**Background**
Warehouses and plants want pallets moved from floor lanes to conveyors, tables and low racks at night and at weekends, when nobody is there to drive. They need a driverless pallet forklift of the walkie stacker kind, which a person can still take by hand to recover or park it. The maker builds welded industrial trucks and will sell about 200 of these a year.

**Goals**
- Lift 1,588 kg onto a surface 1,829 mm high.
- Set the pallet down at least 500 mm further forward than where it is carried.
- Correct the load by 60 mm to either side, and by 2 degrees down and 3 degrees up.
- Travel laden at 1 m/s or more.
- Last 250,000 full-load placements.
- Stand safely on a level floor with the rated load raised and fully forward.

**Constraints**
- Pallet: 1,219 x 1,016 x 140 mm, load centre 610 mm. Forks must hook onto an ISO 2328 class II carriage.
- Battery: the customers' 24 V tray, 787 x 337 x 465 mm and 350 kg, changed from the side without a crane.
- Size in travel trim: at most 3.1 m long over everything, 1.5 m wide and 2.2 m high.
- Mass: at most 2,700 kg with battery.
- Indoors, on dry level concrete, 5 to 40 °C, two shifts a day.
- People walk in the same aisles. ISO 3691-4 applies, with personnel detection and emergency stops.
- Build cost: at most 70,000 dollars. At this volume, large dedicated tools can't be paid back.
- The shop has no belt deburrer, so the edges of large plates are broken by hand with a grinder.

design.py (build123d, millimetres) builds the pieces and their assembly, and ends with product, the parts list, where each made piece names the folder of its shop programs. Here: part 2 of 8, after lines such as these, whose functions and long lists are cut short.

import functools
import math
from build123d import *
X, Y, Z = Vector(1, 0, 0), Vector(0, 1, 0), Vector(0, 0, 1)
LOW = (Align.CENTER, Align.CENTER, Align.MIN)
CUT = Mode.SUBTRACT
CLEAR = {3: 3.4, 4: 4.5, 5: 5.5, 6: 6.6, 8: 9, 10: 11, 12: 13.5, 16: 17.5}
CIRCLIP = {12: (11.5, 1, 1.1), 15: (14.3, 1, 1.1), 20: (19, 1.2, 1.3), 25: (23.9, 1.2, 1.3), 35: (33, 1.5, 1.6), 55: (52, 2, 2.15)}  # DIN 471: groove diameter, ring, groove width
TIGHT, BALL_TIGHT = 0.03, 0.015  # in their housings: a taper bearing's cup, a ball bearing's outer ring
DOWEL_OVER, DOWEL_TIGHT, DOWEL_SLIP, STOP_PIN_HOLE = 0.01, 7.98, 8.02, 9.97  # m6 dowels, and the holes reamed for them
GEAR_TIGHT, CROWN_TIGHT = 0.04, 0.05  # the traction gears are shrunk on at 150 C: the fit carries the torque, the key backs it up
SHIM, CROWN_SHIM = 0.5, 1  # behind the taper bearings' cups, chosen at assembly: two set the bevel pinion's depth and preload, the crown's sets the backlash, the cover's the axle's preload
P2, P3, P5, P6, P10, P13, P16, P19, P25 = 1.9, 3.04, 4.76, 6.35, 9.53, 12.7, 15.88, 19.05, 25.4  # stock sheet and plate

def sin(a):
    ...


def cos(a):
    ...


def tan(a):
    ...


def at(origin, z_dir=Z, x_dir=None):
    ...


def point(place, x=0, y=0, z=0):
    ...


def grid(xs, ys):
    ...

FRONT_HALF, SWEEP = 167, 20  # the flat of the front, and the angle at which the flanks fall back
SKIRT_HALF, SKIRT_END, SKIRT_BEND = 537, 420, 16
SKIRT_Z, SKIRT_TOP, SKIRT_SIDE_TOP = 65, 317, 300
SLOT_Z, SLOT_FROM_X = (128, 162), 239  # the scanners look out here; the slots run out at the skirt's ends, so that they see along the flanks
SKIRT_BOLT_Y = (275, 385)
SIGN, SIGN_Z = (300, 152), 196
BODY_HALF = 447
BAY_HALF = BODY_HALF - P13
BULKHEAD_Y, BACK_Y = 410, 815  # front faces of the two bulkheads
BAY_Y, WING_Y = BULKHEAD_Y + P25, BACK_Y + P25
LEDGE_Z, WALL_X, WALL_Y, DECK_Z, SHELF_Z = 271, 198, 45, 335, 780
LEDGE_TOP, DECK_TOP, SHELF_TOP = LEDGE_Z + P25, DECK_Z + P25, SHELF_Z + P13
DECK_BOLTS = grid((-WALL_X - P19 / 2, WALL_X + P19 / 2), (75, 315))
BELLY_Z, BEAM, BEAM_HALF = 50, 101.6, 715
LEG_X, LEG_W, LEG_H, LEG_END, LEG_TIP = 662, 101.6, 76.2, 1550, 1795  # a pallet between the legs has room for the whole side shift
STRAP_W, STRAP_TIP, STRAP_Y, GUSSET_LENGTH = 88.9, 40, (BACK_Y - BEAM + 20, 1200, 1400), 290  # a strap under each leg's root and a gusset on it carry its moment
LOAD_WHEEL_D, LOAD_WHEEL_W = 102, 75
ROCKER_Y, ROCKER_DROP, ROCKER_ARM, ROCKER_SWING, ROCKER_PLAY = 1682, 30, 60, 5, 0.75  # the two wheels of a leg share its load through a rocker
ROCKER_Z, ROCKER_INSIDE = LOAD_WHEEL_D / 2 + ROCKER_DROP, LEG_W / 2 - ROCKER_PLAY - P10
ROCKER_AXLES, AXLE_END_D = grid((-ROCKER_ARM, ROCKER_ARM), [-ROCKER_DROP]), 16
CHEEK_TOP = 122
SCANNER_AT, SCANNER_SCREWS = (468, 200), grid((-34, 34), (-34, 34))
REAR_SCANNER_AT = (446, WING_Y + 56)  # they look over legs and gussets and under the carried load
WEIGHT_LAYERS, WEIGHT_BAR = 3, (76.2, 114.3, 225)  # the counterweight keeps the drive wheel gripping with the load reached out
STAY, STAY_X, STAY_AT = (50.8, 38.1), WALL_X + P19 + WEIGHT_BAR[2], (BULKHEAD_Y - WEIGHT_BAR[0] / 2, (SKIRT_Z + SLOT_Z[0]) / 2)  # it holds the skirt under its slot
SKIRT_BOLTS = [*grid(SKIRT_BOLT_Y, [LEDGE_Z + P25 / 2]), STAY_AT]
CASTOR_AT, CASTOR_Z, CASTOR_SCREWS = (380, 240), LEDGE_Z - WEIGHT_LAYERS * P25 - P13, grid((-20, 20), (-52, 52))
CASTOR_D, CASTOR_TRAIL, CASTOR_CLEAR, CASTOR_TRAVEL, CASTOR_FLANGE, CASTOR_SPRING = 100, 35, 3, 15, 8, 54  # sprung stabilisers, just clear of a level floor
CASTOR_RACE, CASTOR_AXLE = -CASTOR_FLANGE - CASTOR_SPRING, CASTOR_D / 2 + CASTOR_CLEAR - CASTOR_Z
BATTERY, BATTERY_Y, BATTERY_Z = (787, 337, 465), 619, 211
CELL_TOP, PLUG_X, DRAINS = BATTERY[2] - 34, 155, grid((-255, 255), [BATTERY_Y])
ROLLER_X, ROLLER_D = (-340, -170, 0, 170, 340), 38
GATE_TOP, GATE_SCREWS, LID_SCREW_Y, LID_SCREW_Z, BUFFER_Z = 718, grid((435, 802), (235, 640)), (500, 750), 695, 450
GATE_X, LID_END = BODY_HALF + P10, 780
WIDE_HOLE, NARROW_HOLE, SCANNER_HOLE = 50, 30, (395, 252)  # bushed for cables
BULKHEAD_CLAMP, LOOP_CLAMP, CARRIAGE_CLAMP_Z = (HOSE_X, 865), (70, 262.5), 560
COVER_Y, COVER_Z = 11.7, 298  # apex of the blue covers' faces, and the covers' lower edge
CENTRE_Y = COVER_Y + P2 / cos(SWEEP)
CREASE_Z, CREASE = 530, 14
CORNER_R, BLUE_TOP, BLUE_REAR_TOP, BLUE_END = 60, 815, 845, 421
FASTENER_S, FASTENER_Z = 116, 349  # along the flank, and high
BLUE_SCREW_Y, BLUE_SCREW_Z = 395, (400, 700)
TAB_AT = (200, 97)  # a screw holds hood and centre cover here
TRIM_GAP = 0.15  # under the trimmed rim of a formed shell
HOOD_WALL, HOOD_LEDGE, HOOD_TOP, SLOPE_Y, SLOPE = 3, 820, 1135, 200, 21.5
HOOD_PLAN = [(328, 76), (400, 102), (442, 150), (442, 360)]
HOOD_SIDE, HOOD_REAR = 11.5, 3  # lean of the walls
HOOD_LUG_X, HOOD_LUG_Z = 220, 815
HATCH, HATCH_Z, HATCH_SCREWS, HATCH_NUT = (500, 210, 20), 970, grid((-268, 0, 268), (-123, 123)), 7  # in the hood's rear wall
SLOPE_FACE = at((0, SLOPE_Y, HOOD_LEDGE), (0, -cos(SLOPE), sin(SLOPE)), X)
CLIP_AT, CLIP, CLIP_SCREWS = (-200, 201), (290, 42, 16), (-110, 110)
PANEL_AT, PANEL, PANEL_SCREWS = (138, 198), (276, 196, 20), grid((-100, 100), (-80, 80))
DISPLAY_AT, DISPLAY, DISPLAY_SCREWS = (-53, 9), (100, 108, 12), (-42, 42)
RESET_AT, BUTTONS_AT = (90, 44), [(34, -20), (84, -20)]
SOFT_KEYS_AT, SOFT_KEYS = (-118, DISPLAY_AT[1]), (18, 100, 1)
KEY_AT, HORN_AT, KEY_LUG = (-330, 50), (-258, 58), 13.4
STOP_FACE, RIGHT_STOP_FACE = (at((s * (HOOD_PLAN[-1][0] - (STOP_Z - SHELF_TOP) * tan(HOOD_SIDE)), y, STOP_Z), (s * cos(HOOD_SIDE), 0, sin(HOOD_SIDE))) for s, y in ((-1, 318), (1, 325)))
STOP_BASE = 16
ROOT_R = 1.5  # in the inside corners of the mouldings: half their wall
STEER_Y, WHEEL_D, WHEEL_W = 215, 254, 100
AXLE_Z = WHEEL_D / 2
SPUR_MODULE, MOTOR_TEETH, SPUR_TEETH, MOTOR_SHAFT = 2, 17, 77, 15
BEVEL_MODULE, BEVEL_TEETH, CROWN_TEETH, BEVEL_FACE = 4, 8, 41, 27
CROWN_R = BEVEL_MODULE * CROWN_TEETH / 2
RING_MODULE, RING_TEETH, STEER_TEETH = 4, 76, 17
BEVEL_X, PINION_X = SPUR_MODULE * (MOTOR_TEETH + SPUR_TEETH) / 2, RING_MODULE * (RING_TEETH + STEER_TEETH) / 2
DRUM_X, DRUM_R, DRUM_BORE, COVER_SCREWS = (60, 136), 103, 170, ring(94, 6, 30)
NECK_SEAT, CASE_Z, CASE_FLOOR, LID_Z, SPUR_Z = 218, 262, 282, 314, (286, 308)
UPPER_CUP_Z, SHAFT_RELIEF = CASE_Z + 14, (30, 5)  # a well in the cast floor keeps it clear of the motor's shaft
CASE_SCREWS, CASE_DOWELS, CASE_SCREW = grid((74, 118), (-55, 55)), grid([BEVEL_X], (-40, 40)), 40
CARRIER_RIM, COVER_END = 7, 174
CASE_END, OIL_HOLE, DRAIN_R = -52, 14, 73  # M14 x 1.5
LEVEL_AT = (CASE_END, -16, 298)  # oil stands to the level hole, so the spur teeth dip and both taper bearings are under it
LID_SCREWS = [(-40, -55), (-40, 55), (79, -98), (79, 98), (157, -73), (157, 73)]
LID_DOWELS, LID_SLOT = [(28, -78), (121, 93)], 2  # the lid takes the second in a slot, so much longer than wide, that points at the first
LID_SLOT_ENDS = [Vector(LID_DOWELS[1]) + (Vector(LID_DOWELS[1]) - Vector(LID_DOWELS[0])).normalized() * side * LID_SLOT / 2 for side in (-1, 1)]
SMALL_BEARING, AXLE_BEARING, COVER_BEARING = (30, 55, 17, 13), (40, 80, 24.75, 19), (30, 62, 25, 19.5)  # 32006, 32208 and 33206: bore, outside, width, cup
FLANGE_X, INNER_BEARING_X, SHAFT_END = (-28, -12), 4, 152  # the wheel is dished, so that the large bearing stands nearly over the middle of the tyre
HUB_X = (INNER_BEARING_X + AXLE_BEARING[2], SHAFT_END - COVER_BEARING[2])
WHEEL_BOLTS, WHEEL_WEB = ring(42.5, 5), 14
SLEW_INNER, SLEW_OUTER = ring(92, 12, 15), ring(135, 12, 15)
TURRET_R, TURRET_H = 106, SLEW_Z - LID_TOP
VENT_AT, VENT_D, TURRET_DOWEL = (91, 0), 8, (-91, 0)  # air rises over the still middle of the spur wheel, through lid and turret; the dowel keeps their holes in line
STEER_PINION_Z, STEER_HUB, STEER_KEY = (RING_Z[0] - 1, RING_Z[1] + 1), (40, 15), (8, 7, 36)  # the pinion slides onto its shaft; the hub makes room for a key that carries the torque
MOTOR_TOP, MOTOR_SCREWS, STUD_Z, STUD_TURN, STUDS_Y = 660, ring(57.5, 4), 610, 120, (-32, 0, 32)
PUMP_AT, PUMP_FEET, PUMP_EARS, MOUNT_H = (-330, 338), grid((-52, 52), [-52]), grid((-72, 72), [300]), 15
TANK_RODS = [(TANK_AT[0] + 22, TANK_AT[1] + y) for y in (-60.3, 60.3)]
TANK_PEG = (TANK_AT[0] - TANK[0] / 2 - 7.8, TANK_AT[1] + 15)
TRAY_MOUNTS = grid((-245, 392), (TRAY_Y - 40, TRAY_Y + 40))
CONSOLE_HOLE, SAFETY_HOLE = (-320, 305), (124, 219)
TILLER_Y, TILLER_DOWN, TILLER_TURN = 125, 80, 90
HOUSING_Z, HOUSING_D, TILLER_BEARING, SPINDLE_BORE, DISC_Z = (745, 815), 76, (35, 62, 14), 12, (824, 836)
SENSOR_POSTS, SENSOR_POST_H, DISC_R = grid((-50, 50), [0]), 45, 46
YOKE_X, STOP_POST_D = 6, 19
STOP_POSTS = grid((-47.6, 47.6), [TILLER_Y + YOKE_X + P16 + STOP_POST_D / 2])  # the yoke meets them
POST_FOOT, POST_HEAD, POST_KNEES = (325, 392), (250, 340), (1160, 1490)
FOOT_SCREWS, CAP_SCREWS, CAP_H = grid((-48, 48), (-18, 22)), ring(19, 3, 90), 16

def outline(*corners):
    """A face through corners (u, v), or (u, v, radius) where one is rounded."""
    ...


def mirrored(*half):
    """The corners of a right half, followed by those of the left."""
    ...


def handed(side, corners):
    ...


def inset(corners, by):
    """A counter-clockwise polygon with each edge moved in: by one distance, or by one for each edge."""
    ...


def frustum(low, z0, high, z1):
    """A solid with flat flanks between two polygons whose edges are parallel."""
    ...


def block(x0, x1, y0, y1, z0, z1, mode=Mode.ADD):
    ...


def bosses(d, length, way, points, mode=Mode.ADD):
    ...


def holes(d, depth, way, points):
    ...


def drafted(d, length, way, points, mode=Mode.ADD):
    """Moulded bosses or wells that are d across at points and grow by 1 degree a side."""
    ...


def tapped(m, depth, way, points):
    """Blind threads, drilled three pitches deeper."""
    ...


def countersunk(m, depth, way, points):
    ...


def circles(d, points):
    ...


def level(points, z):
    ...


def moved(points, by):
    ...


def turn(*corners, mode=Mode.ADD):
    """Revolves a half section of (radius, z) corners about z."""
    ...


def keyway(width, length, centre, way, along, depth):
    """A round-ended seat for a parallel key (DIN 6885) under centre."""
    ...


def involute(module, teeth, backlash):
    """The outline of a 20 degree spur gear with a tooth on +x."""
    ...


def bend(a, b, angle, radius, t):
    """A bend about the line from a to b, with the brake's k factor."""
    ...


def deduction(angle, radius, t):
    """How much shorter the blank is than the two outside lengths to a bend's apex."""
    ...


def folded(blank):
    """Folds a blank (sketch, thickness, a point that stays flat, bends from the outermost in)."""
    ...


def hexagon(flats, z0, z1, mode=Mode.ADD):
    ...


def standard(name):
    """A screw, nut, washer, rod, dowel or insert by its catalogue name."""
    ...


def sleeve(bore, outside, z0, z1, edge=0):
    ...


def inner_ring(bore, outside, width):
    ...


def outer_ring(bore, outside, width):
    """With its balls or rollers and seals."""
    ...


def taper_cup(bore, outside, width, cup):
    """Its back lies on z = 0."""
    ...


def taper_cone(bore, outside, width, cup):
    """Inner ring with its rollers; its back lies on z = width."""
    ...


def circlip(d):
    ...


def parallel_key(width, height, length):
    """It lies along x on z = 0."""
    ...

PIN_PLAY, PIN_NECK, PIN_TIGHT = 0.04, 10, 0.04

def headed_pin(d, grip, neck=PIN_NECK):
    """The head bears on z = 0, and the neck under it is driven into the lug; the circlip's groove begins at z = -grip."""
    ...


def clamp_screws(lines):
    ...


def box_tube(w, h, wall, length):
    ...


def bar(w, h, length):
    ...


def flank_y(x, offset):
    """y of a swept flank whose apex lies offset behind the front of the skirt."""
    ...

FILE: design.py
def make_bay_wall():
    with BuildPart() as plate:
        with BuildSketch(Plane.YZ):
            add(outline((WALL_Y, SKIRT_Z), (BULKHEAD_Y, SKIRT_Z), (BULKHEAD_Y, DECK_Z), (WALL_Y, DECK_Z)))
            circles(110, [(STEER_Y, AXLE_Z + 25)])  # reaches the wheel bolts
        extrude(amount=P19 / 2, both=True)
        tapped(12, 24, -Z, [(0, y, DECK_Z) for _, y in DECK_BOLTS[:2]])
    return plate.part


def scanner_ledge(side):
    """Fills the corner of the skirt above a scanner."""
    inner, outer, offset = WALL_X + P19, SKIRT_HALF - P10, P10 / cos(SWEEP)
    with BuildPart() as plate:
        with BuildSketch():
            add(outline(*handed(side, [(inner, flank_y(inner, offset) + 0.5), (outer, flank_y(outer, offset) + 0.5, SKIRT_BEND + 2), (outer, SKIRT_END, 6), (BODY_HALF, SKIRT_END), (BODY_HALF, BULKHEAD_Y), (inner, BULKHEAD_Y)])))
            circles(NARROW_HOLE, handed(side, [SCANNER_HOLE]))
            if side < 0:
                circles(8, TANK_RODS)
                circles(6, moved(PUMP_FEET, PUMP_AT) + [TANK_PEG])
        extrude(amount=P25)
        countersunk(6, P25, -Z, level(moved(SCANNER_SCREWS, (side * SCANNER_AT[0], SCANNER_AT[1])), P25))
        tapped(10, 24, -X * side, [(side * outer, y, P25 / 2) for y in SKIRT_BOLT_Y])
    return plate.part


def make_left_ledge():
    return scanner_ledge(-1)


def make_right_ledge():
    return scanner_ledge(1)


def make_castor_plate():
    x, y = CASTOR_AT
    with BuildPart() as plate:
        with BuildSketch():
            add(outline((WALL_X + P19, y - 70), (x + 32, y - 70, 10), (x + 32, BULKHEAD_Y), (WALL_X + P19, BULKHEAD_Y)))
            circles(10, moved(CASTOR_SCREWS, CASTOR_AT))
        extrude(amount=P13 / 2, both=True)
    return plate.part


def make_weight_plate():
    """Layers of it fill the room between a castor plate and its ledge, round the scanner."""
    inner, outer, notch = WALL_X + P19, SKIRT_HALF - P10 - 5, moved([SCANNER_HOLE], (-23, 23))[0]
    with BuildPart() as plate:
        with BuildSketch():
            add(outline((inner, flank_y(inner, 20)), (notch[0], flank_y(notch[0], 20), 10), (*notch, 15), (outer, notch[1], 10), (outer, BULKHEAD_Y), (inner, BULKHEAD_Y)))
        extrude(amount=P25 / 2, both=True)
    return plate.part


def make_weight_bar():
    return bar(*WEIGHT_BAR)


def make_skirt_stay():
    length = SKIRT_HALF - P10 - STAY_X
    with BuildPart() as stay:
        Box(*STAY, length, align=LOW)
        tapped(10, 24, -Z, [(0, 0, length)])
    return stay.part


def make_scanner_shelf():
    with BuildPart() as plate:
        with BuildSketch():
            add(outline(*mirrored((54, WING_Y - REAR_SCANNER_AT[1]), (54, 54, 20))))
        extrude(amount=P25)
        countersunk(6, P25, -Z, level(SCANNER_SCREWS, P25))
    return plate.part


def make_cover_lug():
    with BuildPart() as plate:
        with BuildSketch():
            add(outline(*mirrored((12, LEDGE_TOP - FASTENER_Z), (12, 16, 6))))
            Circle(4, mode=CUT)
        extrude(amount=P10)
    return plate.part


def make_top_shelf():
    with BuildPart() as plate:
        with BuildSketch():
            add(outline(*mirrored((330, 79), (402, 105), (BODY_HALF, 156), (BODY_HALF, BAY_Y))))
            circles(HOUSING_D + 0.2, [(0, TILLER_Y)])
            circles(4, moved(SENSOR_POSTS, (0, TILLER_Y)))
            circles(WIDE_HOLE, [CONSOLE_HOLE])
            circles(NARROW_HOLE, [SAFETY_HOLE])
            circles(STOP_POST_D + 0.5, STOP_POSTS)
            circles(6, TRAY_MOUNTS + [(LOOP_CLAMP[0], LOOP_CLAMP[1] + y) for y, _ in clamp_screws(3)])
            for side in (-1, 1):
                circles(NARROW_HOLE, handed(side, [POST_FOOT]))
                circles(10, handed(side, moved(FOOT_SCREWS, POST_FOOT)))
                circles(CLEAR[6] + 0.4, handed(side, [TAB_AT]))
        extrude(amount=P13)
    return plate.part


def hood_rear(z, wall=0):
    """On the hood's rear wall, outside or wall further in: z looks out."""
    out = Vector(0, cos(HOOD_REAR), sin(HOOD_REAR))
    return at(Vector(0, HOOD_PLAN[-1][1] - (z - SHELF_TOP) * tan(HOOD_REAR), z) - out * wall, out, X)


def make_hood_lug():
    seat = hood_rear(HOOD_LUG_Z, HOOD_WALL)
    low, high = point(seat, y=(seat.position.Z - SHELF_TOP) / cos(HOOD_REAR)), point(seat, y=-12)
    with BuildPart() as plate:
        with BuildSketch(Plane.YZ):
            add(outline((low.Y - 14, SHELF_TOP), (low.Y, SHELF_TOP), (high.Y, high.Z), (low.Y - 14, high.Z)))
        extrude(amount=P13 / 2, both=True)
        holes(6, 20, -Plane(seat).z_dir, [seat.position])
    return plate.part


def make_leg():
    return box_tube(LEG_W, LEG_H, P13, LEG_END - WING_Y)


def make_leg_gusset():
    """It lies flat, under the rear scanner's view."""
    with BuildPart() as plate:
        with BuildSketch():
            add(outline(*mirrored((STRAP_W / 2, 0), (STRAP_W / 2, 80), (STRAP_TIP / 2, GUSSET_LENGTH, 10))))
        extrude(amount=P16)
    return plate.part


def make_leg_strap():
    """It runs on under bulkhead and cross beam, so that no weld lies across the leg's pull."""
    (root, taper, tip), outer, inner = STRAP_Y, LEG_X + STRAP_W / 2, LEG_X - STRAP_W / 2
    with BuildPart() as plate:
        with BuildSketch():
            add(outline((outer, root, 10), (outer, taper), (LEG_X + STRAP_TIP / 2, tip, 10), (LEG_X - STRAP_TIP / 2, tip, 10), (inner, taper), (inner, WING_Y + 60, 100), (BAY_HALF, BACK_Y - 20, 10), (BAY_HALF, root, 10)))
        extrude(amount=P16 / 2, both=True)
    return plate.part


def make_wheel_cheek():
    with BuildPart() as plate:
        with BuildSketch(Plane.YZ):
            add(outline((LEG_END - 130, BELLY_Z + 8), (LEG_END - 75, BELLY_Z + 8, 20), (LEG_END - 35, 14, 20), (LEG_TIP - 28, 14, 20), (LEG_TIP, 45, 20), (LEG_TIP, CHEEK_TOP, 18), (LEG_END - 130, CHEEK_TOP, 6)))
            circles(25, [(ROCKER_Y, ROCKER_Z)])
        extrude(amount=P16 / 2, both=True)
    return plate.part


def make_wheel_guard():
    with BuildPart() as plate:
        with BuildSketch():
            add(outline(*mirrored((LEG_W / 2, LEG_END), (LEG_W / 2, LEG_TIP - 18))))
        extrude(amount=P10)
    return plate.part


def make_rocker_plate():
    """About its pivot; at the end of its swing a corner meets the wheel guard."""
    half, r = ROCKER_ARM + 24, 12
    top = (CHEEK_TOP - P10 - ROCKER_Z - r - (half - r) * sin(ROCKER_SWING)) / cos(ROCKER_SWING) + r
    with BuildPart() as plate:
        with BuildSketch(Plane.YZ):
            add(outline(*mirrored((half, -ROCKER_DROP - 24, 22), (half, top, r))))
            Circle(14, mode=CUT)
            circles(AXLE_END_D, ROCKER_AXLES)
        extrude(amount=P10 / 2, both=True)
    return plate.part


def make_rocker_bush():
    return sleeve(25, 28, 0, 10, 0.3)


ROCKER_GRIP = LEG_W + 2 * P16 + 0.3


def make_rocker_pin():
    return headed_pin(25, ROCKER_GRIP)


def make_load_wheel():
    half, seat = LOAD_WHEEL_W / 2, (47 - BALL_TIGHT) / 2
    with BuildPart() as wheel:
        turn((seat, -half), (LOAD_WHEEL_D / 2, -half, 4), (LOAD_WHEEL_D / 2, half, 4), (seat, half), (seat, half - 14), (20, half - 14), (20, 14 - half), (seat, 14 - half))
    return wheel.part


def make_load_bearing_inner():
    return inner_ring(20, 47, 14)


def make_load_bearing_outer():
    return outer_ring(20, 47, 14)


def make_wheel_spacer():
    return sleeve(20.2, 27.5, 0, ROCKER_INSIDE - LOAD_WHEEL_W / 2 - 0.1)


AXLE_HALF = ROCKER_INSIDE + P10 - 0.3


def make_load_axle():
    """Its shoulders space the rocker's plates, which are pressed onto its ends."""
    r, end = 9.99, (AXLE_END_D + PIN_TIGHT) / 2
    half = [(r, ROCKER_INSIDE - 0.5), (r - 0.5, ROCKER_INSIDE), (end, ROCKER_INSIDE), (end, AXLE_HALF - 1), (end - 0.5, AXLE_HALF), (0, AXLE_HALF)]
    with BuildPart() as axle:
        turn(*((x, -z) for x, z in reversed(half)), *half)
    return axle.part


def make_castor_top():
    """Flange and guide sleeve; the plunger's collar stops at either end of the chamber."""
    low, lip = CASTOR_RACE + CASTOR_TRAVEL, CASTOR_RACE + CASTOR_TRAVEL + 8
    with BuildPart() as top:
        with BuildSketch():
            RectangleRounded(64, 130, 8)
            circles(CLEAR[10], CASTOR_SCREWS)
        extrude(amount=-CASTOR_FLANGE)
        turn((0, -CASTOR_FLANGE), (22, -CASTOR_FLANGE), (22, low), (0, low))
        holes(28, -low, -Z, [(0, 0, 0)])
        holes(36, CASTOR_TRAVEL + 5, Z, [(0, 0, lip)])
    return top.part


def make_castor_plunger():
    """It carries the spring, and the swivel race under it."""
    race, lip, top = CASTOR_RACE, CASTOR_RACE + CASTOR_TRAVEL + 8, -CASTOR_TRAVEL - 0.5
    with BuildPart() as plunger:
        turn((0, top), (13.95, top), (13.95, lip + 5), (17.9, lip + 5), (17.9, lip), (13.95, lip), (13.95, race), (38, race), (38, race - 7), (10, race - 7), (10, race - 14.1), (15, race - 14.1), (15, race - 17), (0, race - 17))
    return plunger.part


def make_castor_spring():
    return sleeve(46, 60, 0, CASTOR_SPRING)


def make_castor_fork():
    top = CASTOR_RACE - 7.05
    with BuildPart() as fork:
        with BuildSketch(Plane.XZ):
            add(outline((26, top), (-26, top), (-CASTOR_TRAIL - 18, CASTOR_AXLE - 15, 12), (-CASTOR_TRAIL + 14, CASTOR_AXLE - 15, 12)))
        extrude(amount=27, both=True)
        bosses(76, 7, -Z, [(0, 0, top)])
        block(-70, 70, -21, 21, CASTOR_AXLE - 20, top - 7, CUT)
        holes(20.1, 7, -Z, [(0, 0, top)])
        bosses(16, 54, Y, [(-CASTOR_TRAIL, -27, CASTOR_AXLE)])
    return fork.part


def make_castor_wheel():
    with BuildPart() as wheel:
        turn((8.05, -20.9), (16, -20.9), (16, -20), (CASTOR_D / 2, -20, 8), (CASTOR_D / 2, 20, 8), (16, 20), (16, 20.9), (8.05, 20.9))
    return wheel.part


def make_safety_scanner():
    """It hangs from its ledge or shelf, and scans 122 under it."""
    with BuildPart() as scanner:
        with BuildSketch():
            RectangleRounded(104, 100, 18)
        extrude(amount=-98)
        turn((0, -98), (46, -98), (46, -104), (42, -104), (36, -140), (43, -140), (43, -149, 3), (0, -149))
        holes(6, 12, -Z, level(SCANNER_SCREWS, 0))
    return scanner.part


def skirt_blank():
    first, second = (deduction(a, SKIRT_BEND, P10) for a in (SWEEP, 90 - SWEEP))
    corner = FRONT_HALF - first + (SKIRT_HALF - FRONT_HALF) / cos(SWEEP)
    along = lambda y: corner - second + y - flank_y(SKIRT_HALF, 0)
    near, far = FRONT_HALF - first / 2, corner - second / 2
    slot, end = FRONT_HALF - first + (SLOT_FROM_X - FRONT_HALF) / cos(SWEEP), along(SKIRT_END)
    with BuildSketch(mode=Mode.PRIVATE) as flat:
        add(outline(*mirrored((end, SKIRT_Z, 10), (end, SLOT_Z[0], 6), (slot, SLOT_Z[0], 8), (slot, SLOT_Z[1], 8), (end, SLOT_Z[1], 6), (end, SKIRT_SIDE_TOP, 6), (far - 20, SKIRT_SIDE_TOP), (near + 6, SKIRT_TOP))))
        circles(CLEAR[10], mirrored(*((along(y), z) for y, z in SKIRT_BOLTS)))
    return flat.sketch, P10, (0, SIGN_Z), [bend((side * s, SKIRT_Z), (side * s, SKIRT_TOP), angle, SKIRT_BEND, P10) for s, angle in ((far, 90 - SWEEP), (near, SWEEP)) for side in (-1, 1)]


def make_skirt():
    return folded(skirt_blank())


def make_warning_sign():
    with BuildPart() as plate:
        with BuildSketch():
            RectangleRounded(*SIGN, 8)
        extrude(amount=0.76)
    return plate.part


# ======== battery bay ========

def make_battery_roller():
    half = BATTERY[1] / 2
    with BuildPart() as roller:
        turn((0, -half - 12), (6, -half - 12), (6, -half), (ROLLER_D / 2, -half), (ROLLER_D / 2, half), (6, half), (6, half + 12), (0, half + 12))
    return roller.part


def make_battery():
    """Twelve cells in a steel tray, with their links and half of the connector."""
    w, d, h = BATTERY
    cells = grid([w / 6.2 * (k - 2.5) for k in range(6)], (-d / 4, d / 4))
    with BuildPart() as battery:
        Box(w, d, h, align=LOW)
        block(5 - w / 2, w / 2 - 5, 5 - d / 2, d / 2 - 5, CELL_TOP, h, CUT)
        bosses(36, 12, Z, level(cells, CELL_TOP))
        with Locations(*level(moved(cells[:-2], (w / 12.4, 0)), CELL_TOP)):
            Box(70, 22, 10, align=LOW)
        block(PLUG_X, PLUG_X + 108, -35, 35, CELL_TOP, CELL_TOP + 44)
        block(PLUG_X, PLUG_X + 28, -30, 30, CELL_TOP + 15, CELL_TOP + 39, CUT)
    return battery.part


def make_battery_plug():
    with BuildPart() as plug:
        block(0, 28, -30.02, 30.02, 15, 39)
        block(-80, 0, -35, 35, 10.5, 43.5)
    return plug.part


def make_battery_gate():
    with BuildPart() as plate:
        with BuildSketch(Plane.YZ):
            add(outline((BLUE_END + 2, 188, 8), (BACK_Y - 1.5, 188, 30), (BACK_Y - 1.5, GATE_TOP - 4, 4), (BLUE_END + 2, GATE_TOP - 4, 4)))
            circles(CLEAR[8], GATE_SCREWS)
            circles(6, grid(LID_SCREW_Y, [LID_SCREW_Z]))
            circles(8, [(BATTERY_Y, BUFFER_Z)])
        extrude(amount=P10 / 2, both=True)
    return plate.part


def make_battery_buffer():
    with BuildPart() as buffer:
        turn((0, -P10), (4, -P10), (4, 0), (25, 0), (22, BODY_HALF - BATTERY[0] / 2, 3), (0, BODY_HALF - BATTERY[0] / 2))
    return buffer.part


def battery_lid_blank():
    """The hoses rise behind it; a hand reaches the plug through its hole, which also vents the bay."""
    half, less = GATE_X + P3, deduction(90, 4, P3)
    edge = lambda z: half - less + GATE_TOP + P3 - z
    with BuildSketch(mode=Mode.PRIVATE) as flat:
        add(outline(*mirrored((edge(LID_SCREW_Z - 15), BAY_Y + 2, 6), (edge(LID_SCREW_Z - 15), LID_END, 6))))
        circles(CLEAR[6], grid((-edge(LID_SCREW_Z), edge(LID_SCREW_Z)), LID_SCREW_Y))
        with Locations((35 - PLUG_X, BATTERY_Y)):
            RectangleRounded(200, 110, 25, mode=CUT)
    return flat.sketch, P3, (200, BATTERY_Y), [bend((x, BAY_Y), (x, LID_END), 90, 4, P3) for x in (less / 2 - half, half - less / 2)]


def make_battery_lid():
    return folded(battery_lid_blank())


# ======== covers and console ========

def blue_cover_blank(side):
    """x runs from the apex along the flank, towards -x on the right-hand cover."""
    radius = CORNER_R - P2
    corner, less = (BODY_HALF + P2 - FRONT_HALF) / cos(SWEEP), deduction(90 - SWEEP, radius, P2)
    along = lambda y: corner - less + y - flank_y(BODY_HALF + P2, COVER_Y)
    shoulder, line = (SHELF_Z - CREASE_Z) * tan(CREASE) / sin(SWEEP), corner - less / 2
    with BuildSketch(mode=Mode.PRIVATE) as flat:
        add(outline(*handed(-side, [(2, COVER_Z, 3), (along(BLUE_END), COVER_Z, 6), (along(BLUE_END), BLUE_REAR_TOP, 10), (line + 45, BLUE_TOP), (shoulder + 34, BLUE_TOP, 20), (shoulder + 2, SHELF_Z), (2, CREASE_Z, 30)])))
        circles(CLEAR[8], [(-side * FASTENER_S, FASTENER_Z)])
        circles(CLEAR[6] + 0.4, grid([-side * along(BLUE_SCREW_Y)], BLUE_SCREW_Z))
    return flat.sketch, P2, (-side * 100, 450), [bend((-side * line, COVER_Z), (-side * line, BLUE_TOP), 90 - SWEEP, radius, P2)]


def make_left_cover():
    return folded(blue_cover_blank(-1))


def make_right_cover():
    return folded(blue_cover_blank(1))


def centre_cover_blank():
    """Its wings lie behind the blue covers, its two tabs under the top shelf."""
    wing, crease, top = (deduction(a, 3, P2) for a in (SWEEP, CREASE, 90 - CREASE))
    apex = CREASE_Z - crease + (SHELF_Z - CREASE_Z) / cos(CREASE)
    tab = lambda y: apex - top + y - CENTRE_Y - (SHELF_Z - CREASE_Z) * tan(CREASE)
    screw, spread = FRONT_HALF - wing + FASTENER_S - P2 * tan(SWEEP), tan(CREASE) * cos(CREASE) / tan(SWEEP)
    edge = apex - 7
    with BuildSketch(mode=Mode.PRIVATE) as flat:
        add(outline(*mirrored((FRONT_HALF + 22, COVER_Z, 3), (FRONT_HALF + 22, FASTENER_Z - 24, 3), (screw + 18, FASTENER_Z - 24, 6), (screw + 18, FASTENER_Z + 24, 6), (FRONT_HALF + 22, FASTENER_Z + 24, 3),
                              (FRONT_HALF + 22, CREASE_Z - 10, 3), (FRONT_HALF - 3, CREASE_Z - 10), (FRONT_HALF - 3, CREASE_Z + 2), (FRONT_HALF - 1.5 + (edge - CREASE_Z) * spread, edge),
                              (TAB_AT[0] + 30, edge), (TAB_AT[0] + 30, tab(TAB_AT[1] + 12), 4), (TAB_AT[0] - 30, tab(TAB_AT[1] + 12), 4), (TAB_AT[0] - 30, edge))))
        circles(CLEAR[8] + 1, grid((-screw, screw), [FASTENER_Z]))
        circles(8.7, grid((-TAB_AT[0], TAB_AT[0]), [tab(TAB_AT[1])]))
    across = lambda z, half, angle: bend((-half, z), (half, z), angle, 3, P2)
    wings = [bend((x, COVER_Z), (x, CREASE_Z - 10), SWEEP, 3, P2) for x in (wing / 2 - FRONT_HALF, FRONT_HALF - wing / 2)]
    return flat.sketch, P2, (0, 400), [across(apex - top / 2, TAB_AT[0] + 30, 90 - CREASE), *wings, across(CREASE_Z - crease / 2, FRONT_HALF - 3, CREASE)]


def make_centre_cover():
    return folded(centre_cover_blank())


def make_clinch_nut():
    with BuildPart() as nut:
        turn((3, -0.9), (4.35, -0.9), (4.35, 0), (5.5, 0), (5.5, 4), (3, 4))
    return nut.part


@functools.cache
def hood_body(wall=0):
    """The console's outside, or its room; the room is also the forming tool."""
    leans, high = [4, 4, HOOD_SIDE, HOOD_REAR, HOOD_SIDE, 4, 4, 4], HOOD_TOP - wall - SHELF_TOP
    plan = inset(mirrored(*HOOD_PLAN), [wall / cos(a) for a in leans])
    step = inset(plan, [(HOOD_LEDGE - wall - SHELF_TOP) * tan(a) for a in leans])
    foot = SLOPE_Y + wall / cos(SLOPE) - wall * tan(SLOPE)
    wedge = mirrored((step[3][0], foot), step[3])
    with BuildPart(mode=Mode.PRIVATE) as body:
        add(frustum(plan, 0, step, HOOD_LEDGE - wall - SHELF_TOP))
        add(frustum(wedge, HOOD_LEDGE - wall - SHELF_TOP, inset(wedge, [(HOOD_TOP - HOOD_LEDGE) * tan(a) for a in (HOOD_SIDE, HOOD_REAR, HOOD_SIDE, SLOPE)]), high))
        ridge = lambda e: e.center().Z > 1 and not (abs(e.center().Y - foot) < 0.1 and abs(e.center().X) < 1)
        fillet([e for e in body.edges() if ridge(e)], 9 - wall)
    return body.part


def make_hood():
    low = Pos(0, 0, -SHELF_TOP)
    slope, inward, hatch = low * SLOPE_FACE, -Plane(SLOPE_FACE).z_dir, low * hood_rear(HATCH_Z)
    on_slope = lambda points: [point(slope, x, y, 1) for x, y in points]
    with BuildPart() as hood:
        add(hood_body())
        add(hood_body(HOOD_WALL), mode=CUT)
        split(bisect_by=Plane.XY.offset(TRIM_GAP))
        holes(2.2, 6, inward, on_slope([(KEY_AT[0], KEY_AT[1] + KEY_LUG)]))
        holes(22.5, 6, inward, on_slope([KEY_AT, HORN_AT]))
        holes(25, 6, inward, on_slope(moved([RESET_AT, DISPLAY_AT, SOFT_KEYS_AT, *BUTTONS_AT], PANEL_AT)))
        holes(CLEAR[5], 6, inward, on_slope(moved(PANEL_SCREWS, PANEL_AT) + moved(grid(CLIP_SCREWS, [0]), CLIP_AT)))
        for face in (STOP_FACE, RIGHT_STOP_FACE):
            holes(22.5, 6, -Plane(face).z_dir, [point(low * face, z=1)])
        holes(46, 6, -Z, [(0, TILLER_Y, HOOD_LEDGE + 1 - SHELF_TOP)])
        holes(CLEAR[6], 6, -Z, level(mirrored(TAB_AT), HOOD_LEDGE + 1 - SHELF_TOP))
        holes(STOP_POST_D + 3, 6, -Z, level(STOP_POSTS, HOOD_LEDGE + 1 - SHELF_TOP))
        holes(HATCH_NUT, 6, -Plane(hatch).z_dir, [point(hatch, x, y, 1) for x, y in HATCH_SCREWS])
        with BuildSketch(at(hatch.position, Y, X)):
            RectangleRounded(*HATCH)
        extrude(amount=12, both=True, mode=CUT)
        holes(CLEAR[6], 6, -Plane(hood_rear(HOOD_LUG_Z)).z_dir, [point(low * hood_rear(HOOD_LUG_Z), x, 0, 1) for x in (-HOOD_LUG_X, HOOD_LUG_X)])
    return hood.part


def make_hood_spacer():
    return sleeve(7, 15, 0, HOOD_LEDGE - HOOD_WALL - SHELF_TOP)


def make_hatch_cover():
    """It opens the console for service, and its slots let the computer's heat out."""
    with BuildPart() as plate:
        with BuildSketch():
            RectangleRounded(HATCH[0] + 60, HATCH[1] + 60, 12)
            circles(CLEAR[6], HATCH_SCREWS)  # wide, for the formed hood's tolerance
            with GridLocations(24, 130, 19, 2):
                SlotOverall(60, 5, rotation=90, mode=CUT)
        extrude(amount=P2)
    return plate.part


def make_hatch_nut():
    with BuildPart() as nut:
        turn((2.8, 1), (5, 1), (5, 0), (3.45, 0), (3.45, -11.6), (3.05, -12), (2.5, -12), (2.5, -6.5), (2.8, -6.5))
    return nut.part


def make_document_clip():
    with BuildPart() as clip:
        with BuildSketch():
            RectangleRounded(*CLIP[:2], 5)
        extrude(amount=CLIP[2])
        chamfer(clip.edges().group_by(Axis.Z)[-1], 4)
        block(-CLIP[0], CLIP[0], -CLIP[1], -6, 0, 3, CUT)  # the paper's throat
        block(8 - CLIP[0] / 2, CLIP[0] / 2 - 8, -2, 2, CLIP[2] - 2, CLIP[2], CUT)  # the seam along its face
        holes(6, 9, Z, level(grid(CLIP_SCREWS, [0]), 0))
    return clip.part


def panel_body(wall=0):
    """The bezel's outside with the display's recess, or its room."""
    w, h, t = PANEL[0] / 2 - wall, PANEL[1] / 2 - wall, PANEL[2] - wall
    with BuildPart(mode=Mode.PRIVATE) as body:
        extrude(outline((-w, -h, 14 - wall), (w, -h, 18 - wall), (w, h, 18 - wall), (-w, h, 14 - wall)), amount=t, taper=2)
        fillet(body.edges().group_by(Axis.Z)[-1], 4.5 - wall)
        with BuildSketch(Pos(*DISPLAY_AT, floor := t - DISPLAY[2])):
            RectangleRounded(DISPLAY[0] + 1 + 2 * wall, DISPLAY[1] + 1 + 2 * wall, 2 + wall)
        extrude(amount=PANEL[2], taper=-2, mode=CUT)
        if wall:
            fillet(body.faces().sort_by(Axis.Z)[-1].inner_wires()[0].edges(), ROOT_R)
        fillet(body.edges().filter_by_position(Axis.Z, floor - 0.1, floor + 0.1), ROOT_R + wall)
    return body.part


def make_control_panel():
    with BuildPart() as panel:
        add(panel_body())
        add(panel_body(3), mode=CUT)
        drafted(10, PANEL[2] - 2, Z, level(PANEL_SCREWS, 0))
        holes(6, PANEL[2] - 3, Z, level(PANEL_SCREWS, 0))
        holes(22.3, PANEL[2], Z, level([RESET_AT, DISPLAY_AT, *BUTTONS_AT], 0))
        holes(CLEAR[3], PANEL[2], Z, level(moved(grid([0], DISPLAY_SCREWS), DISPLAY_AT), 0))
        holes(8, PANEL[2], Z, level([SOFT_KEYS_AT], 0))
    return panel.part


def make_display():
    with BuildPart() as display:
        with BuildSketch():
            RectangleRounded(*DISPLAY[:2], 2)
        extrude(amount=DISPLAY[2])
        chamfer(display.edges().group_by(Axis.Z)[0], ROOT_R)
        holes(3, 7, Z, level(grid([0], DISPLAY_SCREWS), 0))
    return display.part


def make_soft_keys():
    """A membrane strip beside the display."""
    with BuildPart() as strip:
        with BuildSketch():
            RectangleRounded(*SOFT_KEYS[:2], 3)
        extrude(amount=SOFT_KEYS[2])
        with BuildSketch(Plane.XY.offset(SOFT_KEYS[2])):
            with GridLocations(1, SOFT_KEYS[1] / 4, 1, 4):
                RectangleRounded(12, 16, 2)
        extrude(amount=1)
    return strip.part


def operator(top, shank=0):
    """A 22 mm panel switch: collar and top above z = 0, thread and contacts below."""
    with BuildPart() as switch:
        turn((0, -47 - shank), (10, -47 - shank), (10, -15 - shank), (11, -15 - shank), (11, 0), (14.75, 0), (14.75, 8), (12.5, 11), *top)
    return switch.part


def make_reset_button():
    return operator([(11, 11), (11, 15, 2), (0, 15)])


def make_push_button():
    return operator([(11, 11), (11, 9), (10.5, 9), (10.5, 12), (0, 12)])


def make_key_switch():
    with BuildPart() as switch:
        add(operator([(9, 11), (9, 18), (0, 18)]))
        block(-1.2, 1.2, -11, 11, 18, 40)
        bosses(2, 2.5, -Z, [(0, KEY_LUG, 0)])
    return switch.part


def make_stop_button():
    return operator([(8, 11), (8, 20), (20, 20), (20, 33, 5), (0, 39)], STOP_BASE)


def make_switch_nut():
    return sleeve(22, 29, 0, 4)


def make_reset_surround():
    return sleeve(22.3, 60, 0, 1)

def make_stop_base():
    with BuildPart() as base:
        turn((11.2, 0), (22, 0), (18, STOP_BASE), (11.2, STOP_BASE))
    return base.part


# ======== drive unit; heights count from the floor, x from the steering axis, and along the axle ========

def make_drive_tyre():
    with BuildPart() as tyre:
        turn((105, -WHEEL_W / 2), (AXLE_Z, 3 - WHEEL_W / 2, 6), (AXLE_Z, WHEEL_W / 2 - 3, 6), (105, WHEEL_W / 2))
    return tyre.part


def make_drive_hub():
    face, web = FLANGE_X[0], FLANGE_X[0] - WHEEL_WEB
    with BuildPart() as hub:
        turn((25, web), (96, web, 6), (96, -WHEEL_W / 2), (105, -WHEEL_W / 2), (105, WHEEL_W / 2), (96, WHEEL_W / 2), (96, face, 6), (25, face))
        holes(CLEAR[12], WHEEL_WEB, -Z, level(WHEEL_BOLTS, face))
    return hub.part


SHAFT_KEY_AT, SHAFT_KEY, CROWN_SEAT, CONE_SEAT = 92, (10, 8, 63), 36 + CROWN_TIGHT, AXLE_BEARING[0] + TIGHT  # n6, for a heavy load that goes round the ring


def make_wheel_shaft():
    face, back = FLANGE_X
    with BuildPart() as shaft:
        turn((0, face - 12), (24, face - 12), (24.92, face - 11), (24.92, face), (55, face), (56, face + 1), (56, back - 1), (55, back), (22.5, back),
             (22.5, INNER_BEARING_X - 1), (22.2, INNER_BEARING_X), (CONE_SEAT / 2, INNER_BEARING_X), (CONE_SEAT / 2, HUB_X[0] - 1.5),
             (CROWN_SEAT / 2, HUB_X[0] + 2), (CROWN_SEAT / 2, HUB_X[1] - 2), (17, HUB_X[1] - 1), (15.005, HUB_X[1] - 1), (15.005, SHAFT_END - 1.5), (14.2, SHAFT_END - 0.5), (0, SHAFT_END - 0.5))
        holes(12, back - face, Z, level(WHEEL_BOLTS, face))
        tapped(12, 24, -Z, [(0, 0, SHAFT_END - 0.5)])
        keyway(SHAFT_KEY[0], SHAFT_KEY[2], (CROWN_SEAT / 2, 0, SHAFT_KEY_AT), -X, Z, CROWN_SEAT / 2 - 13)
    return shaft.part


def make_shaft_key():
    return parallel_key(*SHAFT_KEY)


def make_shaft_washer():
    return sleeve(CLEAR[12], 36, 0, 6, 0.5)


def make_shaft_seal():
    with BuildPart() as seal:
        turn((22.5, 6), (24, 3), (24, 0), (31, 0), (31, 8), (29, 8), (29, 2), (26, 2), (25, 7), (22.5, 7))
    return seal.part


def make_axle_cup():
    return taper_cup(*AXLE_BEARING)


def make_axle_cone():
    return taper_cone(*AXLE_BEARING)


def make_crown_shim():
    return sleeve(63, 79.8, -CROWN_SHIM, 0)


def make_cover_cup():
    return taper_cup(*COVER_BEARING)


def make_cover_cone():
    return taper_cone(*COVER_BEARING)


def make_cover_shim():
    return sleeve(50, 61.8, -SHIM, 0)


def make_small_cup():
    return taper_cup(*SMALL_BEARING)


def make_bearing_shim():
    return sleeve(45, 54.8, -SHIM, 0)


def make_small_cone():
    return taper_cone(*SMALL_BEARING)


def make_pinion_spacer():
    """Between the bevel shaft's two cones."""
    return sleeve(30.1, 38, 0, UPPER_CUP_Z - NECK_SEAT - 2 * SMALL_BEARING[2], 0.3)


def make_gear_spacer():
    """Between the upper cone and the spur wheel."""
    return sleeve(25.1, 36, 0, SPUR_Z[0] - UPPER_CUP_Z, 0.3)


def make_crown_wheel():
    """Drawn to its pitch cone."""
    face, inner, back = lambda r: BEVEL_X + r * BEVEL_TEETH / CROWN_TEETH + 0.3, CROWN_R - BEVEL_FACE, HUB_X[1] - 2
    with BuildPart() as crown:
        turn((20.1, HUB_X[0]), (26, HUB_X[0]), (26, 70), (38, 82), (38, 110), (inner, 110), (inner, face(inner)), (CROWN_R, face(CROWN_R)), (CROWN_R, back), (28, back), (26, HUB_X[1]), (18, HUB_X[1]), (18, HUB_X[0] + 3))
        block(0, 21.3, -5, 5, *HUB_X, CUT)
    return crown.part


SPUR_KEY, MOTOR_KEY, BRAKE_KEY = (8, 7, 20), (5, 5, 20), (8, 7, 20)


def make_bevel_shaft():
    """The bevel pinion, drawn to its pitch cone, on its shaft; both cones go on from the top."""
    inner, high, (groove, _, width) = CROWN_R - BEVEL_FACE, AXLE_Z + CROWN_R, CIRCLIP[25]
    ratio, top, step = BEVEL_TEETH / CROWN_TEETH, SPUR_Z[1], UPPER_CUP_Z - 0.5
    with BuildPart() as shaft:
        turn((0, AXLE_Z + inner), (inner * ratio, AXLE_Z + inner), (CROWN_R * ratio, high), (CROWN_R * ratio, high + 3), (18, high + 5), (18, NECK_SEAT), (15.008, NECK_SEAT), (15.008, step - 1), (14.5, step),
             (12.5, step), (12.5, top), (groove / 2, top), (groove / 2, top + width), (12.45, top + width), (12.45, top + 3), (11.5, top + 4), (0, top + 4))
        keyway(SPUR_KEY[0], SPUR_KEY[2], (12.5, 0, sum(SPUR_Z) / 2), -X, Z, 4)
    return shaft.part


def spur_gear(module, teeth, bore, key, z0, z1, hub=(0, 0)):
    """key: its width, and how far the keyway's floor lies from the axis; hub: its diameter, and its length under the teeth."""
    r, low = hub[0] / 2, z0 - hub[1]
    with BuildPart() as gear:
        extrude(Pos(0, 0, z0) * involute(module, teeth, 0.05 * module), amount=z1 - z0)
        if r:
            turn((0, low), (r - 1, low), (r, low + 1), (r, z0), (0, z0))
        turn((0, low), (bore / 2 + 0.5, low), (bore / 2, low + 0.5), (bore / 2, z1 - 0.5), (bore / 2 + 0.5, z1), (0, z1), mode=CUT)
        block(0, key[1], -key[0] / 2, key[0] / 2, low, z1, CUT)
    return gear.part


MOTOR_PINION = (SPUR_MODULE, MOTOR_TEETH, MOTOR_SHAFT - TIGHT, (5, MOTOR_SHAFT / 2 + 2.3), 0, SPUR_Z[1] - SPUR_Z[0])
SPUR_WHEEL = (SPUR_MODULE, SPUR_TEETH, 25 - GEAR_TIGHT, (8, 15.8), 0, SPUR_Z[1] - SPUR_Z[0])
STEER_PINION = (RING_MODULE, STEER_TEETH, 25.02, (8, 15.8), 0, STEER_PINION_Z[1] - STEER_PINION_Z[0], STEER_HUB)  # 25 G7, on the gear motor's shaft


def make_motor_pinion():
    return spur_gear(*MOTOR_PINION)


def make_spur_wheel():
    return spur_gear(*SPUR_WHEEL)


def make_steering_pinion():
    return spur_gear(*STEER_PINION)


def make_gear_key():
    return parallel_key(*SPUR_KEY)


def make_steering_key():
    return parallel_key(*STEER_KEY)


def make_motor_key():
    return parallel_key(*MOTOR_KEY)


def make_gear_circlip():
    return circlip(25)


def make_motor_circlip():
    return circlip(MOTOR_SHAFT)


def bevel_case_casting(stock=0):
    """Drum, neck and flange, drafted from the middle of the drum."""
    with BuildPart(mode=Mode.PRIVATE) as case:
        with BuildSketch(Plane.YZ.offset(sum(DRUM_X) / 2)) as profile:
            with Locations((0, AXLE_Z)):
                Circle(DRUM_R + 1)
            add(outline(*mirrored((44, AXLE_Z), (44, CASE_Z - 22, 8), (72, CASE_Z - 22, 6), (72, CASE_Z + max(stock, 1)))))
            fillet([v for v in profile.vertices() if abs(v.X) == 44 and v.Y < CASE_Z - 30], 10)
        extrude(amount=(DRUM_X[1] - DRUM_X[0]) / 2 + stock, both=True, taper=1)
    return case.part


def make_bevel_case():
    with BuildPart() as case:
        add(bevel_case_casting())
        block(*DRUM_X, -80, 80, CASE_Z, CASE_Z + 5, CUT)
        holes(DRUM_BORE, DRUM_X[1] - DRUM_X[0], X, [(DRUM_X[0], 0, AXLE_Z)])
        holes(55 - TIGHT, CASE_Z - NECK_SEAT + SHIM, -Z, [(BEVEL_X, 0, CASE_Z)])
        holes(47, CASE_Z - AXLE_Z, -Z, [(BEVEL_X, 0, CASE_Z)])
        holes(16, 26, -Z, level(CASE_SCREWS, CASE_Z))
        holes(DOWEL_TIGHT, 12, -Z, level(CASE_DOWELS, CASE_Z))
        for x, way in zip(DRUM_X, (X, -X)):
            tapped(8, 18, way, [(x, y, AXLE_Z + z) for z, y in COVER_SCREWS])
    return case.part


def make_axle_carrier():
    """Holds the large bearing and the seal inside the dished wheel."""
    x, nose, seat, shoulder = DRUM_X[0], FLANGE_X[1] + 3, (AXLE_BEARING[1] - TIGHT) / 2, INNER_BEARING_X - CROWN_SHIM
    with BuildPart() as carrier:
        turn((31.5, nose), (49, nose), (50, nose + 1), (50, 30), (83, x - CARRIER_RIM - 5), (83, x - CARRIER_RIM), (DRUM_R, x - CARRIER_RIM), (DRUM_R, x), (DRUM_BORE / 2 - 0.05, x), (DRUM_BORE / 2 - 0.05, x + 4), (DRUM_BORE / 2 - 1, x + 5),
             (60, x + 5), (41, x - 14), (41, HUB_X[0]), (seat, HUB_X[0] - 3), (seat, shoulder), (31, shoulder), (31, nose + 1))
        countersunk(8, CARRIER_RIM, Z, level(COVER_SCREWS, x - CARRIER_RIM))
    return carrier.part


def make_axle_cover():
    x, seat = DRUM_X[1], (COVER_BEARING[1] - TIGHT) / 2
    with BuildPart() as cover:
        turn((31.5, x - 5), (DRUM_BORE / 2 - 1, x - 5), (DRUM_BORE / 2 - 0.05, x - 4), (DRUM_BORE / 2 - 0.05, x), (DRUM_R, x), (DRUM_R, x + 9), (DRUM_R - 1, x + 10), (44, x + 10), (38, COVER_END), (12, COVER_END), (12, COVER_END - 7),
             (25, COVER_END - 7), (25, SHAFT_END + SHIM), (seat, SHAFT_END + SHIM), (seat, x - 4))
        countersunk(8, 10, -Z, level(COVER_SCREWS, x + 10))
        holes(OIL_HOLE, 15, -Z, [(-DRAIN_R, 0, x + 10)])
    return cover.part


def make_oil_plug():
    with BuildPart() as plug:
        turn((0, -7), (12, -7), (12, 0), (14.5, 0), (14.5, 4), (0, 4))
        hexagon(12, -3, 4, CUT)
    return plug.part


def make_taper_plug():
    with BuildPart() as plug:
        turn((0, -10), (OIL_HOLE / 2, -10), (OIL_HOLE / 2, 0), (0, 0))
        hexagon(7, -5, 0, CUT)
    return plug.part


def make_breather():
    with BuildPart() as breather:
        turn((0, -10), (OIL_HOLE / 2, -10), (OIL_HOLE / 2, 1), (0, 1))
        hexagon(14, 1, 7)
        bosses(13, 5, Z, [(0, 0, 7)])
        holes(4, 18, Z, [(0, 0, -10)])
    return breather.part


def spur_case_plan():
    with BuildSketch(mode=Mode.PRIVATE) as plan:
        add(outline((CASE_END, -66, 11), (50, -98), (79, -111, 14), (135, -102, 30), (171, -80, 14), (188, -30, 60), (188, 30, 60), (171, 80, 14), (135, 102, 30), (79, 111, 14), (50, 98), (CASE_END, 66, 11)))
    return plan.sketch


def spur_case_casting(stock=0):
    """A tray for the spur stage, drafted from its underside."""
    with BuildPart(mode=Mode.PRIVATE) as case:
        extrude(Pos(0, 0, CASE_Z - stock) * spur_case_plan(), amount=LID_Z - CASE_Z + 2 * stock, taper=1)
        lean = math.degrees(math.asin((82 - 40) / BEVEL_X))
        with BuildSketch(Plane.XY.offset(CASE_FLOOR)):
            with BuildLine():
                small = CenterArc((0, 0), 40, 90 + lean, 180 - 2 * lean)
                large = CenterArc((BEVEL_X, 0), 82, -90 - lean, 180 + 2 * lean)
                Line(small @ 1, large @ 0)
                Line(large @ 1, small @ 0)
            make_face()
        extrude(amount=40, taper=-2, mode=CUT)
        fillet(case.edges().filter_by_position(Axis.Z, CASE_FLOOR - 0.1, CASE_FLOOR + 0.1), 3)
        with BuildSketch(Plane.XY.offset(well := CASE_FLOOR - SHAFT_RELIEF[1])):
            Circle(SHAFT_RELIEF[0] / 2)
        extrude(amount=SHAFT_RELIEF[1], taper=-10, mode=CUT)
        fillet(case.edges().filter_by_position(Axis.Z, well - 0.1, well + 0.1), 3)
    return case.part


def make_spur_case():
    with BuildPart() as case:
        add(spur_case_casting())
        holes(55 - TIGHT, UPPER_CUP_Z - CASE_Z + SHIM, Z, [(BEVEL_X, 0, CASE_Z)])
        holes(47, CASE_FLOOR - CASE_Z, Z, [(BEVEL_X, 0, CASE_Z)])
        holes(CLEAR[10], LID_Z - CASE_Z, Z, level(LID_SCREWS, CASE_Z))
        countersunk(16, CASE_FLOOR - CASE_Z, -Z, level(CASE_SCREWS, CASE_FLOOR))
        holes(DOWEL_SLIP, 13, Z, level(CASE_DOWELS, CASE_Z))
        holes(OIL_HOLE, 22, X, [LEVEL_AT])
        holes(DOWEL_TIGHT, 12, -Z, level(LID_DOWELS, LID_Z))
    return case.part


def make_case_screw():
    return standard(f"ISO10642 M16x{CASE_SCREW}")


def make_case_lid():
    with BuildPart() as lid:
        with BuildSketch():
            add(spur_case_plan())
            Circle(TURRET_R)
            circles(80, [(0, 0)])
            circles(10, SLEW_INNER + LID_SCREWS)
            circles(DOWEL_SLIP, [LID_DOWELS[0], TURRET_DOWEL])
            SlotCenterPoint(LID_DOWELS[1], LID_SLOT_ENDS[1], DOWEL_SLIP, mode=CUT)
            circles(VENT_D, [VENT_AT])
        extrude(amount=P16)
        countersunk(8, P16, Z, level(MOTOR_SCREWS, 0))
    return lid.part
